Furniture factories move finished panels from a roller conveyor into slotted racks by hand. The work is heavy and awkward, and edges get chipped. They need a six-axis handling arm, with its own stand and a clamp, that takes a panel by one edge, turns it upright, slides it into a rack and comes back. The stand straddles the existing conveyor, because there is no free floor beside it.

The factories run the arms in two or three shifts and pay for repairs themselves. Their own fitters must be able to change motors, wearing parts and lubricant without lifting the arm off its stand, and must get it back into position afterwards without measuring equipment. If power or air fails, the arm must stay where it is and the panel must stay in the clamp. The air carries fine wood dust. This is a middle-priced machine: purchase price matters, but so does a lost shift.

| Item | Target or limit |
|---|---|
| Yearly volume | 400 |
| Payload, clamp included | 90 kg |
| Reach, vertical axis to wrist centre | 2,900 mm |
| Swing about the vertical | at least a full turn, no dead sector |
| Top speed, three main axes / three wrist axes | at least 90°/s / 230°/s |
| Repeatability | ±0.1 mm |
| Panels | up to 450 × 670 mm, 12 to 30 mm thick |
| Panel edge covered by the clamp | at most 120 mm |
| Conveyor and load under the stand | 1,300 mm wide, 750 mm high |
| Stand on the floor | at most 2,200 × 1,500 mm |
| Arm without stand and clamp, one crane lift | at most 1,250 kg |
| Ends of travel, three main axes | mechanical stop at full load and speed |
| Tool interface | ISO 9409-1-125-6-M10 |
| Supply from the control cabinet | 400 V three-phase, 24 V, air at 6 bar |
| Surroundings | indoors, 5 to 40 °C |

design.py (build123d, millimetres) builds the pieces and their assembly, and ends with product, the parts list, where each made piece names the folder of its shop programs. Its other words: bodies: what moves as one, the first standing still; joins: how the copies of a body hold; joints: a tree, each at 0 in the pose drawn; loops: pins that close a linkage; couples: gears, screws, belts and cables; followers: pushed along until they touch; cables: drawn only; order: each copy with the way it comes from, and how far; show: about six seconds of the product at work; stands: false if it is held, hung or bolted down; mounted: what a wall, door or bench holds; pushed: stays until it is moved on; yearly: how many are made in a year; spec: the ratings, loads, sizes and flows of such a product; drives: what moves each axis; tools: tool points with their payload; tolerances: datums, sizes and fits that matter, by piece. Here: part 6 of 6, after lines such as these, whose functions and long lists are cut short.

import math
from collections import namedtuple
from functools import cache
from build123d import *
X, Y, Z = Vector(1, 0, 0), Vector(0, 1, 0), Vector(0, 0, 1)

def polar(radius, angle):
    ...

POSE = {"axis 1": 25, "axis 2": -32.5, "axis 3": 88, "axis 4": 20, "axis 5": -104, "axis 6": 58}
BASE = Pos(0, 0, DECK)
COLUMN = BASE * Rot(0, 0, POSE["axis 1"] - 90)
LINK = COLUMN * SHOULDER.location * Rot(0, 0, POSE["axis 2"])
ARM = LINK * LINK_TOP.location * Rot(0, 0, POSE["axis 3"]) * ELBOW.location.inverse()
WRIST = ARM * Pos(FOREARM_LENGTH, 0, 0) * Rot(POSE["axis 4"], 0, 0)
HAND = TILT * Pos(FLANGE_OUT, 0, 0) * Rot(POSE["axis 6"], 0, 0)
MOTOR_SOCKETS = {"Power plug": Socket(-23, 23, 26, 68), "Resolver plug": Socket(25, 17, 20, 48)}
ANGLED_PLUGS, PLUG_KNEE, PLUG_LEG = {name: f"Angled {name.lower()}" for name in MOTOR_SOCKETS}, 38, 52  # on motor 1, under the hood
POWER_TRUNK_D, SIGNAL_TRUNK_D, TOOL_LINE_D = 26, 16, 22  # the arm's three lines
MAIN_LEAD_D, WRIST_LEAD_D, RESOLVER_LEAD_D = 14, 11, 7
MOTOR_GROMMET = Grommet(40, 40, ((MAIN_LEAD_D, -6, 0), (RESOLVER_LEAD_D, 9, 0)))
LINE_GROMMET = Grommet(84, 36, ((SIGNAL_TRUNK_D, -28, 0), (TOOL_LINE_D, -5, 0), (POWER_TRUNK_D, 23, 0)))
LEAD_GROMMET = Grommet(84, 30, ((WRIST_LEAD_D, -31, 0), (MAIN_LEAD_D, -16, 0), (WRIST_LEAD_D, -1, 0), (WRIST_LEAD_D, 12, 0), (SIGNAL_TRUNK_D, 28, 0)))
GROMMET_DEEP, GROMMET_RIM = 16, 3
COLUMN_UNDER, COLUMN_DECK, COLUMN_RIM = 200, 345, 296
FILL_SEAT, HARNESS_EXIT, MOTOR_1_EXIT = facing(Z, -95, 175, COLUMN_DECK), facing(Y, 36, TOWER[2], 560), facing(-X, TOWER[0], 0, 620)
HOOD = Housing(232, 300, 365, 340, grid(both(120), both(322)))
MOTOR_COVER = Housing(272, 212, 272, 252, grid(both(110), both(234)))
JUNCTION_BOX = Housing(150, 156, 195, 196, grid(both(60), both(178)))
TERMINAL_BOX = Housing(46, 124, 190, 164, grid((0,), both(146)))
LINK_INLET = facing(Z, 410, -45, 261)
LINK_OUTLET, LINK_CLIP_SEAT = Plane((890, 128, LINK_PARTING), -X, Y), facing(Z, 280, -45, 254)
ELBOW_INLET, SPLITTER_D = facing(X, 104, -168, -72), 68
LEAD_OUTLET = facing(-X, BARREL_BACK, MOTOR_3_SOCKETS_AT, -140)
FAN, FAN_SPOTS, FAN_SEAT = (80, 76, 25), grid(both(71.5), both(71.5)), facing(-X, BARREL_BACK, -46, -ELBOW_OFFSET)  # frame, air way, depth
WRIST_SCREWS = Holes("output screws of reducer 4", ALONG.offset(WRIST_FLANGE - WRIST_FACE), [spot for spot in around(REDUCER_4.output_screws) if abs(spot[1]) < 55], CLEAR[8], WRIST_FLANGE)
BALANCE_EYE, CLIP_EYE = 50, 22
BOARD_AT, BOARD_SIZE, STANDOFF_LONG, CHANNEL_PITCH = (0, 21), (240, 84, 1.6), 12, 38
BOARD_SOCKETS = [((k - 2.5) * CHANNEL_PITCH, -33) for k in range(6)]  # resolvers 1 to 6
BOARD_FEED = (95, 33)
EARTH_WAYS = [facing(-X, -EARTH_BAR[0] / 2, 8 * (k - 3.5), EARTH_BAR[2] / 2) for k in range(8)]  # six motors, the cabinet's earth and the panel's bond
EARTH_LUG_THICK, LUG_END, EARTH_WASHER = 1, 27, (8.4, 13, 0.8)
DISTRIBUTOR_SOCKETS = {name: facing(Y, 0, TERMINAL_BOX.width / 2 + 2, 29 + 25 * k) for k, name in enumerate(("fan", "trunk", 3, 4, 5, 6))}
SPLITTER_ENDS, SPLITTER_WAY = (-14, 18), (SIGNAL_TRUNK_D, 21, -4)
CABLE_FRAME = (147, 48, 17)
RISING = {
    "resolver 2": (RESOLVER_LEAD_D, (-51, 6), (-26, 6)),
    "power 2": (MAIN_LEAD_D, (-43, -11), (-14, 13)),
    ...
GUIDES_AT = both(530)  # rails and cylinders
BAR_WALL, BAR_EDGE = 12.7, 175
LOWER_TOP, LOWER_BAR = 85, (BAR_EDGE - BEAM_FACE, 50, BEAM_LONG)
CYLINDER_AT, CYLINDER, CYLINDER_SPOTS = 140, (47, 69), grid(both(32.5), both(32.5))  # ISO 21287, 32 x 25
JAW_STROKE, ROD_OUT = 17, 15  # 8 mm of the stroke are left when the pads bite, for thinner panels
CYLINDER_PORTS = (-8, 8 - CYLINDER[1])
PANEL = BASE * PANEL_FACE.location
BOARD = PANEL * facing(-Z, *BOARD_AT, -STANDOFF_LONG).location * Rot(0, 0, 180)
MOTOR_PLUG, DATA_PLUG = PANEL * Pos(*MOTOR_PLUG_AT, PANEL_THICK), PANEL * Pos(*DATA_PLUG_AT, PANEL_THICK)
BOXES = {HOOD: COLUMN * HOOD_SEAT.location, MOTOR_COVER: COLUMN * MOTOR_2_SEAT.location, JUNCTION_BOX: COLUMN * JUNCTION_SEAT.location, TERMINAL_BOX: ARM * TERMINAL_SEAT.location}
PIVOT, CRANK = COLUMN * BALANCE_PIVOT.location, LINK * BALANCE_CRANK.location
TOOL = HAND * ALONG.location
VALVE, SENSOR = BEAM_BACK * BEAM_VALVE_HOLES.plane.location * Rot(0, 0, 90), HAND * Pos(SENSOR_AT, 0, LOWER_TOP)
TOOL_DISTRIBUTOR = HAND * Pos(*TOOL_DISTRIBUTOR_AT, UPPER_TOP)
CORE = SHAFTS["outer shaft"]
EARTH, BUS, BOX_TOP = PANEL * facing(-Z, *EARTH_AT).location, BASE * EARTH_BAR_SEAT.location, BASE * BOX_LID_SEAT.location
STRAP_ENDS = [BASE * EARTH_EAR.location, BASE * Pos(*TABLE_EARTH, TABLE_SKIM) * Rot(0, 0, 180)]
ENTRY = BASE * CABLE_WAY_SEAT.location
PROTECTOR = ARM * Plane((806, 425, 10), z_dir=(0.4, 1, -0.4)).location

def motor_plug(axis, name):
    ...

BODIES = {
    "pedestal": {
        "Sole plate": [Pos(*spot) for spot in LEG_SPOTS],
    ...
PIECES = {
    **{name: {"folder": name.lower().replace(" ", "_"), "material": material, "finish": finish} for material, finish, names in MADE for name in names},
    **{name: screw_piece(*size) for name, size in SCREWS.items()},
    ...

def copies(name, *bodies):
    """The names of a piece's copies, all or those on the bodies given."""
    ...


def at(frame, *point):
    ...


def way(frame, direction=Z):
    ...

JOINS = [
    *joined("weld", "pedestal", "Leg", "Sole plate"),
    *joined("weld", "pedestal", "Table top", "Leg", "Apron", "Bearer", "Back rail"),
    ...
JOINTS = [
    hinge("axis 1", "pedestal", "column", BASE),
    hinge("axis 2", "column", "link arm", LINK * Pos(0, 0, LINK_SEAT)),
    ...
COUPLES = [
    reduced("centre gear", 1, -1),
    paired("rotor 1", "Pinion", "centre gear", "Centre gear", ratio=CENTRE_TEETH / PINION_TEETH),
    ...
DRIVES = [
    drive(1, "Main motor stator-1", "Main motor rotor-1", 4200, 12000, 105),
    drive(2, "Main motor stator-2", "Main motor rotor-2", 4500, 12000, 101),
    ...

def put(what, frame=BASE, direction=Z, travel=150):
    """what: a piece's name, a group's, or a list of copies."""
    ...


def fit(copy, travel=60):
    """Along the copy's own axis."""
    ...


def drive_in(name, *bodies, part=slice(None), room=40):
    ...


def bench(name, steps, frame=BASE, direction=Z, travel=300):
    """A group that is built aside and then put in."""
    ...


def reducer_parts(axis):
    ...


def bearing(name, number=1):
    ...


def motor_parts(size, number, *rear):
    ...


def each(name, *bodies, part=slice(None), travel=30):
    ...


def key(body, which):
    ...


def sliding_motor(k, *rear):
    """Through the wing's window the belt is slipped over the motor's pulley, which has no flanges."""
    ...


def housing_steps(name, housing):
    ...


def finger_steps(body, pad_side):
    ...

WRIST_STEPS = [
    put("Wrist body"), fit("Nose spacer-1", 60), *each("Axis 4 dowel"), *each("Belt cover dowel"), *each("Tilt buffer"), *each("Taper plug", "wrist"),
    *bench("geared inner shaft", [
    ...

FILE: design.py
FOREARM_STEPS = [  # what lies in the elbow goes in through the bore of motor 6
    put("Bearing carrier", CORE, -Z, 400), *each("Forearm dowel"),
    *bench("forearm unit", [
        put("Forearm"), *each("Axis 4 case dowel"), put(reducer_parts(4), CORE), drive_in("Axis 4 case screw"), *each("Taper plug", "arm", part=slice(2, 4)),
        drive_in("Small port plug"), drive_in("Large port plug"), fit("Window cover-1"), drive_in("Window screw"), *each("Hose clip", "arm"),
    ], CORE),
    drive_in("Forearm screw", room=300), drive_in("Blanking screw"),
    *bench("outer shaft with bearing", [
        put("Outer shaft"), *[put([needles], CORE, end, 400) for needles, end in zip(copies("Large needle bearing"), (Z, -Z, -Z))],
        put(["Shaft circlip-4"], CORE, -Z, 250), put(bearing("Steady"), CORE, Z, 950), put(["Shaft circlip-3"], CORE, Z, 950), key("outer shaft", 1),
        put(["Shaft circlip-1"], CORE, -Z), put(bearing("Carrier"), CORE, -Z), put(["Shaft circlip-2"], CORE, -Z), key("outer shaft", 0),
    ], CORE, -Z, 1300),
    put("Bore circlip", CORE, -Z, 200), put("Outer shaft pulley", CORE, -Z, 200),
    *bench("wrist unit", WRIST_STEPS, CORE, Z, 1300),
    *[{"put": [copy for copy, (y, _) in zip(copies("Axis 4 output screw"), WRIST_SCREWS.spots) if side * y > 0], "path": [list(50 * Vector(way(WRIST, X))), list(side * 120 * Vector(way(WRIST, Y)))]} for side in (-1, 1)],
    {"put": copies("Flat key", "middle shaft")[1:], "path": [list(8 * Vector(way(CORE, X))), list(-150 * Vector(way(CORE)))]},
    put("Middle shaft pulley", CORE, -Z), put("Coupling", CORE, -Z),
    *sliding_motor(1, "Wrist motor resolver-1", "Red terminal cover-1"), *sliding_motor(2, "Yellow resolver-1", "Black terminal cover-1"), fit("Wing cover-1"), drive_in("Wing cover screw"),
    put("Motor spacer", CORE, -Z, 300), *bench("motor 6", [put(motor_parts("Wrist", 3, "Wrist motor resolver-2", "Red terminal cover-2")), put("Coupling hub", CORE)], CORE, -Z), drive_in("Wrist motor screw"),
]
CLAMP_STEPS = [
    put("Adapter", TOOL), drive_in("Tool screw"), put("Beam", TOOL), drive_in("Beam screw"), drive_in("Beam blanking screw"),
    *[put([f"Guide rail-{k}", f"Guide carriage-{k}"], TOOL) for k in (1, 2)],
    *[{**drive_in("Rail screw", part=slice(k, None, 2)), "aside": dict.fromkeys(copies("Guide carriage"), list(shift * Vector(way(HAND))))} for k, shift in enumerate((15, -15))],
    put("Lower bar", TOOL), drive_in("Lower bar screw"),
    *[put([f"Cylinder body-{k}", f"Cylinder rod-{k}"], HAND, -Z) for k in (1, 2)], drive_in("Cylinder screw"), put("Rod spacer", HAND),
    *finger_steps("hand", Z), put("Panel sensor", HAND), drive_in("Sensor screw"),
    put("Upper bar", TOOL, Z, 300), drive_in("Carriage screw"), drive_in("Rod screw"),
    *finger_steps("jaw", -Z),
    put("Tool distributor", HAND), drive_in("Tool distributor screw"), put("Valve", HAND), drive_in("Valve screw"), fit("Pressure switch-1"),
]
ORDER = [
    put("Table top"), put("Leg", BASE, -Z), put("Apron", BASE, -Z, 1000), put("Bearer", BASE, -Z, 1000), put("Side sheet", BASE, -Z, 1000), put("Sole plate", BASE, -Z), put("Back rail"), put("Floor anchor"), put("Foot dowel"), put("Foot diamond pin"),
    *bench("turntable", [
        put("Column"), put("Tube seal", BASE, -Z),
        *bench("geared reducer 1", [put(reducer_parts(1)), put("Centre gear"), drive_in("Centre gear screw")], BASE, -Z), drive_in("Axis 1 case screw"),
        *bench("dowelled dog", [put("Stop dog"), *each("Stop dog dowel")], BASE, -Z), drive_in("Stop dog screw"),
        *bench("base with tube", [
            put("Base"), put("Guide tube"), *each("Axis 1 dowel"), *each("Sump plug"),
            *bench("trailing stop", [put("Drag block"), *each("Buffer", "drag block")]),
        ], BASE, -Z),
        drive_in("Axis 1 output screw"),
    ]),
    drive_in("Foot bolt"),
    *bench("motor 1", [put(motor_parts("Main", 1)), put("Pinion", BASE, -Z), put("Pinion washer", BASE, -Z), drive_in("Pinion screw")], BASE, Z, 600), drive_in("Main motor screw", part=slice(4)),
    put(reducer_parts(2), LINK, Z, 400), drive_in("Axis 2 case screw"),
    *[step for k, buffer in enumerate(each("Buffer", "column"), 1) for step in bench(f"stop {k}", [put([f"Stop block-{k}"]), buffer], LINK)], drive_in("Stop block screw"), *each("Stop block dowel", travel=60),
    fit("Line grommet-1"), fit("Grommet-1", 20),
    put(motor_parts("Main", 2), LINK, -Z, 400), drive_in("Main motor screw", part=slice(4, 8)),
    *bench("dowelled link arm", [put("Link arm"), *each("Axis 2 dowel"), *each("Axis 3 dowel")], LINK, Z, 400), drive_in("Axis 2 output screw"),
    put("Shoulder cover", LINK), drive_in("Shoulder cover screw"), fit("Harness clip-1"), fit("Edge grommet-1"), fit("Line grommet-2"),
    put(["Balancer barrel-1", "Balancer rod-1"], LINK), put("Balance pin", LINK), put("Balance washer", LINK), drive_in("Balance pin screw"),
    *bench("elbow", [
        put("Elbow housing"),
        put(reducer_parts(3), LINK, Z, 400), drive_in("Axis 3 case screw"), *each("Taper plug", "arm", part=slice(2)),
        *bench("sleeved stop pin", [put("Stop pin"), put("Stop sleeve", LINK, -Z)], LINK), fit("Splitter-1"), fit("Lead grommet-1"), fit("Fan-1"), drive_in("Fan screw"),
    ], LINK, -Z),
    drive_in("Axis 3 output screw"),
    put(motor_parts("Elbow", 1), LINK, -Z, 500), drive_in("Elbow motor screw"), fit("Power plug-2"), fit("Resolver plug-2"), fit("Plug grommet-1"), fit("Barrel lid-1", 250), drive_in("Barrel lid screw"),
    *bench("elbow cover", [put("Elbow cover"), put("Vent stub", LINK), drive_in("Vent stub screw")], LINK), drive_in("Elbow cover screw"),
    fit("Vent cap-1"), fit("Cap sleeve-1", 130), drive_in("Vent cap screw"),
    *FOREARM_STEPS,
    put("Distributor", CORE, -Z, 300), drive_in("Distributor screw"), *housing_steps("Terminal box", TERMINAL_BOX),
    *[fit(f"{name}-1", 20) for name in ANGLED_PLUGS.values()], *[fit(f"{name}-{k}", 20) for k in (1, 3, 4, 5) for name in MOTOR_SOCKETS],
    *map(fit, copies("Gear chamber plug")), *each("Ring plug"),
    *housing_steps("Hood", HOOD), *housing_steps("Junction box", JUNCTION_BOX), fit("Grommet-2", 20), *housing_steps("Motor cover", MOTOR_COVER),
    fit("Grille-1"), drive_in("Grille screw"), *each("Zero lug dowel"), *each("Zero lug diamond pin"), fit("Zero lug-1"), drive_in("Zero lug screw"),
    fit("Cable frame-1", 190), drive_in("Cable frame screw", room=190), fit("Buffer lid-1", 190), drive_in("Buffer lid screw", room=190), fit("Earth bar-1", 170), drive_in("Earth bar screw", room=150),
    *bench("connector panel", [
        put("Connector panel"), put(["Motor connector-1", "Data connector-1"], PANEL), drive_in("Motor connector screw"), drive_in("Data connector screw"), drive_in("Earth screw"), fit("Earth lug-1"), fit("Earth washer-1"), fit("Earth nut-1"),
        put("Standoff", BOARD), put("Resolver board", BOARD), drive_in("Board screw"),
    ], PANEL, Z, 100),
    drive_in("Panel screw"), fit("Box lid-1"), drive_in("Box lid screw"),
    *each("Earth lug", part=slice(1, 3)), *each("Earth washer", part=slice(1, 3)), drive_in("Strap screw"),
    *CLAMP_STEPS, fit("Line protector-1"),
    put("Workpiece", TOOL),
]

# ---------------------------------------------------------------- cables

# The cabinet is left out; its two cables plug into the base.
# Rails: six drive stages, three-phase 400 V, 40 A peak for motors 1 to 3 (4 mm2) and 15 A for 4 to 6 (1.5 mm2), on the motor connector;
#   24 V 6 A for the six brakes and 24 V 2 A and air at 6 bar for the clamp, on its other modules; 24 V 0.7 A for the resolver board and the fan, on the data connector.
# Each motor has a screened power lead (four cores and the brake's pair) and a screened resolver lead (three pairs and the thermistor's), each with its plug.
# Those of motors 1 and 2 run to the base. Those of motors 3 to 6 are gathered at the elbow into two trunks, whose cores fill under half of their sections:
#   the power trunk, 4 x 4 + 12 x 1.5 + 8 x 0.75 mm2 in four screens (155 mm2 with insulation), from the motor connector to the splitter;
#   the signal trunk, 16 pairs of 0.14 mm2 and the fan's pair (40 mm2), from sockets 3 to 6 of the board to the distributor.
# The tool line, with a 6 mm hose and eight cores for the valve, its pressure switch and the panel sensor, runs on its own from the motor connector to the clamp.
# Earth: the cabinet's 6 mm2 ends on the bar in the connector box. From there an earth core runs in each motor's lead to its frame, and a bond to the panel's stud;
#   the bar is screwed to the base, and a strap joins that to the pedestal.
# Through axis 1 the cables are made for torsion and lie free for 2 m, from the cable frame to the column's grommets: under 100 degrees a metre.
# The board excites the resolvers, converts all six at once and reports by RS-422, 8,000 times a second.
# Stop: the cabinet's two-channel circuit opens the drives' contactors and the brakes' 24 V; the brakes close by spring, and the check valve keeps the clamp shut.

LOOP_RADIUS, LOOP_HIGH, LOOP_BEND = 220, 23, 76
LOOP = [(-45, 196, -90), (55, 96, 0), *[(*polar(LOOP_RADIUS, angle), angle - 90) for angle in range(-20, -171, -50)], (-122, 84, 0), (*polar(LOOP_BEND, 135), -45)]  # x, y, heading
INLET, OUTLET, COLUMN_OUTLET = ARM * ELBOW_INLET.location, ARM * LEAD_OUTLET.location, COLUMN * HARNESS_EXIT.location
GREY, GREEN_YELLOW = "#8a8c8e plastic", "#b7c32b plastic"


def run(body, frame, *points):
    """Each point is x, y, z and the cable's direction there."""
    return [[body, at(frame, x, y, z), way(frame, direction)] for x, y, z, direction in points]


def cable(d, *runs, finish="black rubber"):
    return {"d": d, "finish": finish, "through": [point for points in runs for point in points]}


def gripped(body, frame, bore, sense=1):
    """Out through a bore of a grommet, or with sense -1 in."""
    return run(body, frame, *[(*bore[1:], z, sense * Z) for z in (-GROMMET_DEEP, GROMMET_RIM)[::sense]])


def up_axis_1(name):
    """Through the cable frame, round under the base's floor, and up the guide tube."""
    _, hole, (left, up) = RISING[name]
    loop = [(*(Vector(x, y, LOOP_HIGH + up) + polar(left, heading + 90)), polar(1, heading)) for x, y, heading in LOOP]
    tube = BASE * Rot(0, 0, LOOP[-1][2] + 90)
    return [*run("pedestal", ENTRY, (*hole, CABLE_FRAME[2], -Z), (*hole, -4, -Z)), *run("pedestal", BASE, *loop), *run("pedestal", tube, (left, up, LOOP_HIGH + LOOP_BEND, Z)), *run("column", tube, (left, up, COLUMN_DECK, Z))]


def along_link_arm(bore):
    """The three lines lie side by side, in a bow over axis 2 and then in the link arm."""

    def beside(body, frame, *points):
        return run(body, frame, *[(*(Vector(point) + bore[1] * across.normalized()), direction) for *point, direction, across in points])

    return [
        *gripped("column", COLUMN_OUTLET, bore),
        *beside("column", COLUMN, (36, 165, 550, Y - 0.2 * Z, X - 0.6 * Z), (150, 290, 525, X, -Z - 0.2 * Y)),
        *beside("link arm", LINK, (40, 45, 288, X - 0.55 * Y, Y + 0.55 * X), (*LINK_CLIP_SEAT.offset(CLIP_EYE).origin, X, Y), (335, -45, 281, X, Y), (*LINK_INLET.offset(-6).origin, X - 0.7 * Z, Y), (570, -40, 172, X - 0.1 * Z, Y), (780, -8, 168, X + 0.2 * Y, Y - 0.2 * X)),
        *gripped("link arm", LINK * LINK_OUTLET.location, bore),
    ]


def from_connector(x, y=0):
    return run("pedestal", MOTOR_PLUG, (x, y, -16, -Z))


def from_board(spot):
    return run("pedestal", BOARD, (*spot, BOARD_SIZE[2], Z))


def in_box(*points):
    return run("pedestal", BASE, *points)


def into_trunk(x, y):
    return run("pedestal", ENTRY * Pos(*RISING["signal trunk"][1]), (x, y, CABLE_FRAME[2], -Z))


def earth_wire(d, terminal, *runs):
    return cable(d, *runs, run("pedestal", BUS * EARTH_WAYS[terminal].location, (0, 0, 0, -Z)), finish=GREEN_YELLOW)


def earth_core(d, terminal, lead, spot, *points):
    """It parts from its motor's lead behind the cable frame."""
    return earth_wire(d, terminal, run("pedestal", ENTRY * Pos(*RISING[lead][1]), (*spot, CABLE_FRAME[2], Z)), in_box(*points))


def at_distributor(name, sense=1):
    return run("arm", BOXES[TERMINAL_BOX] * DISTRIBUTOR_SOCKETS[name].location, (0, 0, 0, sense * Z))


def to_motor(axis, name):
    end = (0, -PLUG_LEG, PLUG_KNEE, Y) if axis == 1 else (0, 0, MOTOR_SOCKETS[f"{name} plug"].length, -Z)
    return run("column" if axis < 3 else "arm", motor_plug(axis, f"{name} plug"), end)


def power_lead(axis, spot, place, inside, outside):
    """From the splitter over motor 3, and out at the barrel's back."""
    bore = LEAD_GROMMET.bores[place]
    return cable(bore[0], run("arm", INLET, (*spot, SPLITTER_ENDS[0], -Z)), inside, gripped("arm", OUTLET, bore), outside, to_motor(axis, "Power"))


def air_hose(y, side, port):
    """From the valve, behind and under the beam, to a cylinder's fitting."""
    fitting, z = GUIDES_AT[1] - CYLINDER[0] / 2 - 12, LOWER_TOP - BAR_WALL + CYLINDER_PORTS[port]
    return cable(6, run("hand", HAND, (37, y, 191, -X), (15, y, 169, -Z), (15, y, 4, -Z), (40, y, -21, X), (85, y, -21, X), (CYLINDER_AT, y + 45 * side, (z - 21) / 2 + 12, side * Y + (z - 8) / 90 * Z), (CYLINDER_AT, side * fitting, z, side * Y)), finish=GREY)


SIGNAL_BORE, TOOL_BORE, POWER_BORE = LINE_GROMMET.bores
TO_HOOD, TO_COVER = ([gripped("column", grommet, bore) for bore in MOTOR_GROMMET.bores] for grommet in BODIES["column"]["Grommet"])
CLIP_RUNS = [run(body, BODIES[body]["Hose clip"][0], (0, 0, CLIP_EYE, X)) for body in ("arm", "wrist")]
CABLES = [
    cable(6, from_board(BOARD_FEED), in_box((88, 421, 90, (-0.2, 0, -1))), run("pedestal", DATA_PLUG, (0, 0, -12, Z))),
    earth_wire(4, 6, from_connector(-48, -12), in_box((11, 421, 28, (1, -0.6, -0.1)))),
    earth_wire(4, 7, run("pedestal", EARTH, (LUG_END, 0, 3, X)), in_box((0, 447, 33, (0, -1, -0.3)))),
    earth_core(4, 0, "power 1", (4, 0), (14, 360, 36, (1, 0.6, -0.4))),
    earth_core(4, 5, "power 2", (0, 4), (-79, 361, 27, (0.6, 1, -0.6)), (-39, 389, 20, (1, 0.4, 0))),
    earth_core(4, 1, "power trunk", (8, 4), (-28, 359, 22, (1, 0.5, -0.1))),
    earth_core(3, 2, "power trunk", (4, 9), (-31, 363, 22, (1, 0.5, -0.1))),
    earth_core(3, 3, "power trunk", (0, 10), (-33, 368, 22, (1, 0.6, 0))),
    earth_core(3, 4, "power trunk", (-4, 9), (-36, 372, 23, (1, 0.6, 0))),
    cable(4, *[run("pedestal", lug, (LUG_END, 0, 3, sense * X)) for lug, sense in zip(STRAP_ENDS, (1, -1))], finish=GREEN_YELLOW),
    cable(
        MAIN_LEAD_D, from_connector(-45, 4), in_box((4, 385, 62, (0.1, -1, -0.1))), up_axis_1("power 1"), run("column", COLUMN, (13, -1, 567, (-0.1, -0.1, 0.8))), TO_HOOD[0],
        run("column", COLUMN, (-146, 71, 642, (-0.5, 1, 0.3)), (-181, 162, 646, (-0.3, 1, -0.4))), to_motor(1, "Power"),
    ),
    cable(
        RESOLVER_LEAD_D, from_board(BOARD_SOCKETS[0]), in_box((-49, 413, 85, (1, -0.4, 0.2)), (13, 375, 68, (0.4, -1, -0.6))), up_axis_1("resolver 1"), run("column", COLUMN, (-5, 21, 579, (-0.1, -0.3, 1))), TO_HOOD[1],
        run("column", COLUMN, (-120, 67, 623, (-0.3, 1, 0.1)), (-138, 156, 626, (-0.1, 1, -0.2))), to_motor(1, "Resolver"),
    ),
    cable(MAIN_LEAD_D, from_connector(36, 6), in_box((-106, 390, 57, (0, -1, 0))), up_axis_1("power 2"), run("column", COLUMN, (-8, -27, 485, (0, -0.1, 0.8)), (3, -82, 563, (0.2, -1, 0.4)), (22, -159, 573, (0.4, -0.9, 0))), TO_COVER[0], to_motor(2, "Power")),
    cable(RESOLVER_LEAD_D, from_board(BOARD_SOCKETS[1]), in_box((-75, 403, 62, (-0.5, -1, -0.4)), (-93, 355, 40, (-0.2, -1, -0.3))), up_axis_1("resolver 2"), run("column", COLUMN, (13, -32, 499, (0.2, -0.3, 0.8)), (28, -75, 547, (0.2, -1, 0.6)), (43, -174, 578, (0.5, -1, 0.2))), TO_COVER[1], to_motor(2, "Resolver")),
    cable(
        POWER_TRUNK_D, from_connector(12), up_axis_1("power trunk"), run("column", COLUMN, (52, -28, 467, (0.1, -0.2, 0.9))), along_link_arm(POWER_BORE),
        run("arm", ARM, (255, 217, -483, (1, 0.5, 0.1)), (420, 250, -450, (0.9, 0, 0.3)), (522, 205, -340, (-0.1, -0.5, 0.9)), (418, 151, -254, (-0.8, -0.1, 0.1)), (251, 102, -251, (-0.8, -0.7, 0.1)), (201, 11, -218, (-0.1, -1, 0.6)), (218, -76, -153, (0.2, -0.9, 0.8)), (194, -153, -90, (-1, -0.8, 0.6))), run("arm", INLET, (-8, 0, SPLITTER_ENDS[1], -Z)),
    ),
    power_lead(3, (-8, -10), 1, run("arm", ARM, (1, -159, -98, (-1, -0.1, 0.1)), (-75, -152, -119, (-0.7, 0, -0.9))), run("arm", ARM, (-248, -191, -139, (-1, -0.2, -0.5)), (-286, -183, -195, (0, 0.4, -1)), (-263, -157, -238, (1, 0.6, -0.6)))),
    power_lead(4, (-20, 2), 0, run("arm", ARM, (9, -171, -103, (-1, 0.2, -0.5)), (-71, -168, -133, (-0.9, 0, -0.2))), run("arm", ARM, (-199, -194, -169, (-0.4, -1, -1)), (-195, -270, -185, (0.2, -1, 0.6)))),
    power_lead(5, (4, 6), 2, run("arm", ARM, (-6, -147, -89, (-0.8, 0.3, 0)), (-72, -137, -117, (-1, -0.1, -0.8))), run("arm", ARM, (-231, -126, -103, (-1, 0.3, 0)), (-322, -113, -188, (0.2, -0.4, -1)), (-282, -141, -220, (1, -0.5, 0)))),
    power_lead(6, (7, -18), 3, run("arm", ARM, (-2, -130, -102, (-1, 0.3, 0.2)), (-70, -121, -114, (-1, -0.1, -0.8))), run("arm", ARM, (-225, -94, -177, (-1, 0.8, -0.7)), (-277, -45, -189, (-0.9, 1, 0.6)))),
    cable(5, from_board(BOARD_SOCKETS[2]), in_box((-35, 390, 69, (-0.3, -1, -0.2))), into_trunk(-3, -4)),
    cable(5, from_board(BOARD_SOCKETS[3]), in_box((-11, 390, 69, (-0.7, -1, -0.2))), into_trunk(3, -4)),
    cable(5, from_board(BOARD_SOCKETS[4]), in_box((20, 400, 88, (-1, -0.9, 0.1)), (-38, 360, 56, (-0.4, -1, -0.6))), into_trunk(-3, 3)),
    cable(5, from_board(BOARD_SOCKETS[5]), in_box((47, 400, 85, (-1, -0.8, 0)), (-21, 356, 59, (-1, -0.9, -0.8))), into_trunk(3, 3)),
    cable(3, run("pedestal", DATA_PLUG, (6, 0, -12, -Z)), in_box((23, 429, 64, (-1, -0.6, 0.3)), (-45, 376, 60, (-0.8, -1, -0.3))), into_trunk(-6, 0)),  # the fan's pair
    cable(
        SIGNAL_TRUNK_D, up_axis_1("signal trunk"), run("column", COLUMN, (-35, -21, 463, (0.1, -0.1, 0.8))), along_link_arm(SIGNAL_BORE),
        run("arm", ARM, (242, 202, -430, (1, 0.4, 0.1)), (399, 229, -408, (1, 0, 0.2)), (478, 213, -346, (0.1, -0.3, 0.8)), (397, 174, -286, (-1, -0.2, -0.1)), (235, 120, -281, (-0.9, -0.7, 0.2)), (166, 20, -242, (-0.3, -1, 0.6)), (164, -45, -161, (0.2, -0.4, 0.9)), (178, -106, -91, (-0.4, -1, 0.5))), run("arm", INLET, *[(*SPLITTER_WAY[1:], z, -Z) for z in SPLITTER_ENDS[::-1]]),
        run("arm", ARM, (2, -131, -88, (-0.8, 0.6, 0.1)), (-75, -107, -119, (-0.7, -0.1, -0.8))), gripped("arm", OUTLET, LEAD_GROMMET.bores[4]), run("arm", ARM, (-215, -44, -147, (0, 1, -0.1)), (-195, 41, -139, (0.5, 1, 0.4))), at_distributor("trunk", -1), finish=GREY,
    ),

    cable(RESOLVER_LEAD_D, at_distributor(3), run("arm", ARM, (-195, 20, -135, (0, -1, -0.5)), (-192, -91, -174, (0.2, -1, -0.3))), to_motor(3, "Resolver")),
    cable(RESOLVER_LEAD_D, at_distributor(4), run("arm", ARM, (-258, 24, -126, (-0.3, -1, 0)), (-286, -137, -124, (0.5, -1, -0.4)), (-217, -219, -162, (1, -1, 0.2))), to_motor(4, "Resolver")),
    cable(RESOLVER_LEAD_D, at_distributor(5), run("arm", ARM, (-239, 39, -117, (0.1, -1, -0.5)), (-228, -72, -162, (0.1, -1, 0.2))), to_motor(5, "Resolver")),
    cable(RESOLVER_LEAD_D, at_distributor(6), run("arm", ARM, (-282, 60, -162, (-0.4, -1, 0))), to_motor(6, "Resolver")),
    cable(4, at_distributor("fan"), run("arm", ARM, (-156, 41, -163, (-0.1, -0.9, -0.4))), run("arm", ARM * FAN_SEAT.location, (FAN[0] / 2, -26, FAN[2] / 2, -X))),
    cable(  # the tool line; it slides in its holders as the wrist turns
        TOOL_LINE_D, from_connector(-26, -4), up_axis_1("tool line"), run("column", COLUMN, (21, -17, 447, (0.3, -0.7, 1))), along_link_arm(TOOL_BORE),
        run("arm", ARM, (245, 222, -455, (1, 0.7, 0.1)), (440, 282, -429, (1, 0.1, 0.1)), (592, 237, -340, (0.2, -0.6, 1)), (518, 167, -237, (-0.9, -0.3, 0.3)), (392, 131, -209, (-0.8, -0.2, 0.3)), (311, 105, -140, (-0.4, -0.2, 0.8)), (377, 91, -22, (1, 0.1, 0.2))), CLIP_RUNS[0],
        run("arm", ARM, (600, 32, 94, (1, -0.8, 0.3)), (700, -30, 100, (1, -0.3, 0)), (846, 40, 100, Y), (801, 300, 52, (-0.2, 1, -0.3))), run("arm", PROTECTOR, (0, 0, -14, Z), (0, 0, 14, Z)),
        run("arm", ARM, (915, 468, -48, (1, -0.4, -0.3)), (1030, 381, -80, (1, -0.8, -0.3)), (1119, 284, -120, (0.6, -1, -0.4))),
        CLIP_RUNS[1], run("wrist", BODIES["wrist"]["Hose clip"][0], (100, 0, CLIP_EYE - 6, X - 0.2 * Z)),
        run("hand", HAND, (-35, -164, -41, (0.8, -0.3, 0)), (22, -271, 14, (-0.1, -0.9, 0.8)), (8, -445, 136, -Y), (77, -514, 144, X)),
        run("jaw", TOOL_DISTRIBUTOR, (0, -115, 26, Y), (0, -26, 26, Y)),
    ),
    *[cable(d, run("jaw", TOOL_DISTRIBUTOR, (x, 26, 34, Y)), run("hand", HAND, (125 + x, y - 45, 222, (-0.7, 0.7, 0.4)), (82, y, 232, -X), (55, y, 202, -Z)), finish=GREY) for d, x, y in ((8, 8, -110), (5, -8, -155))],
    cable(3, run("hand", SENSOR, (0, 0, 14, -X)), run("hand", HAND, (113, -23, 93, (-0.8, -1, 0.3)), (91, -110, 130, (-0.1, -1, 0.6))), run("jaw", HAND, (105, -190, 190, (0.3, -1, 0.2))), run("jaw", TOOL_DISTRIBUTOR, (-8, 26, 22, -Y))),
    cable(3, run("hand", BODIES["hand"]["Pressure switch"][0], (0, 0, 20, Z)), run("hand", HAND, (75, -71, 242, (1, -0.5, 0.2)), (150, -150, 212, (0.4, -1, -0.3))), run("jaw", TOOL_DISTRIBUTOR, (8, 26, 22, -Y))),
    *[air_hose(*ends) for ends in ((-128, -1, 0), (-148, -1, 1), (-108, 1, 0), (-98, 1, 1))],
]

LIFTED, BEFORE_RACK, IN_RACK = (dict(zip(POSE, angles)) for angles in ((0, -18, 3, -4, -5, -15), (58, -34, 23, 59, 149, -50), (59, -15, -6, 59, 139, -49)))

product = {
    "name": "Six-axis panel-handling arm",
    "yearly": 400,
    "pieces": PIECES,
    "bodies": {body: [copy for name in pieces for copy in copies(name, body)] for body, pieces in BODIES.items()},
    "joins": JOINS,
    "joints": JOINTS,
    "loops": [{"between": ["balancer rod", "link arm"], "at": at(CRANK, 0, 0, BALANCE_EYE / 2), "axis": way(CRANK)}],
    "couples": COUPLES,
    "followers": [{"joint": "drag block", "between": ["Drag block-1", "Stop dog-1"], "pushed": True}],
    "drives": DRIVES,
    "tools": [{"on": "Tool flange-1", "at": at(TOOL), "payload_kg": 90}],
    "cables": CABLES,
    "order": ORDER,
    "show": [
        {"move": LIFTED, "seconds": 0.8},
        {"move": BEFORE_RACK, "seconds": 1.3},
        {"move": IN_RACK, "seconds": 0.7},
        {"move": BEFORE_RACK, "seconds": 0.7},
        {"move": LIFTED, "seconds": 1.3},
        {"move": dict.fromkeys(POSE, 0), "seconds": 0.8},
        {"move": {"jaw": JAW_STROKE}, "seconds": 0.4},
        {"move": {"jaw": 0}, "seconds": 0.4},
    ],
    "stands": False,
    "mounted": copies("Sole plate") + copies("Floor anchor"),
    "tolerances": {"together": [["Stop block", "Column"]]},
    "spec": {"grams": 1845000},  # the arm's 1,090 kg, and by estimate 35 for the clamp and 720 for the pedestal
}
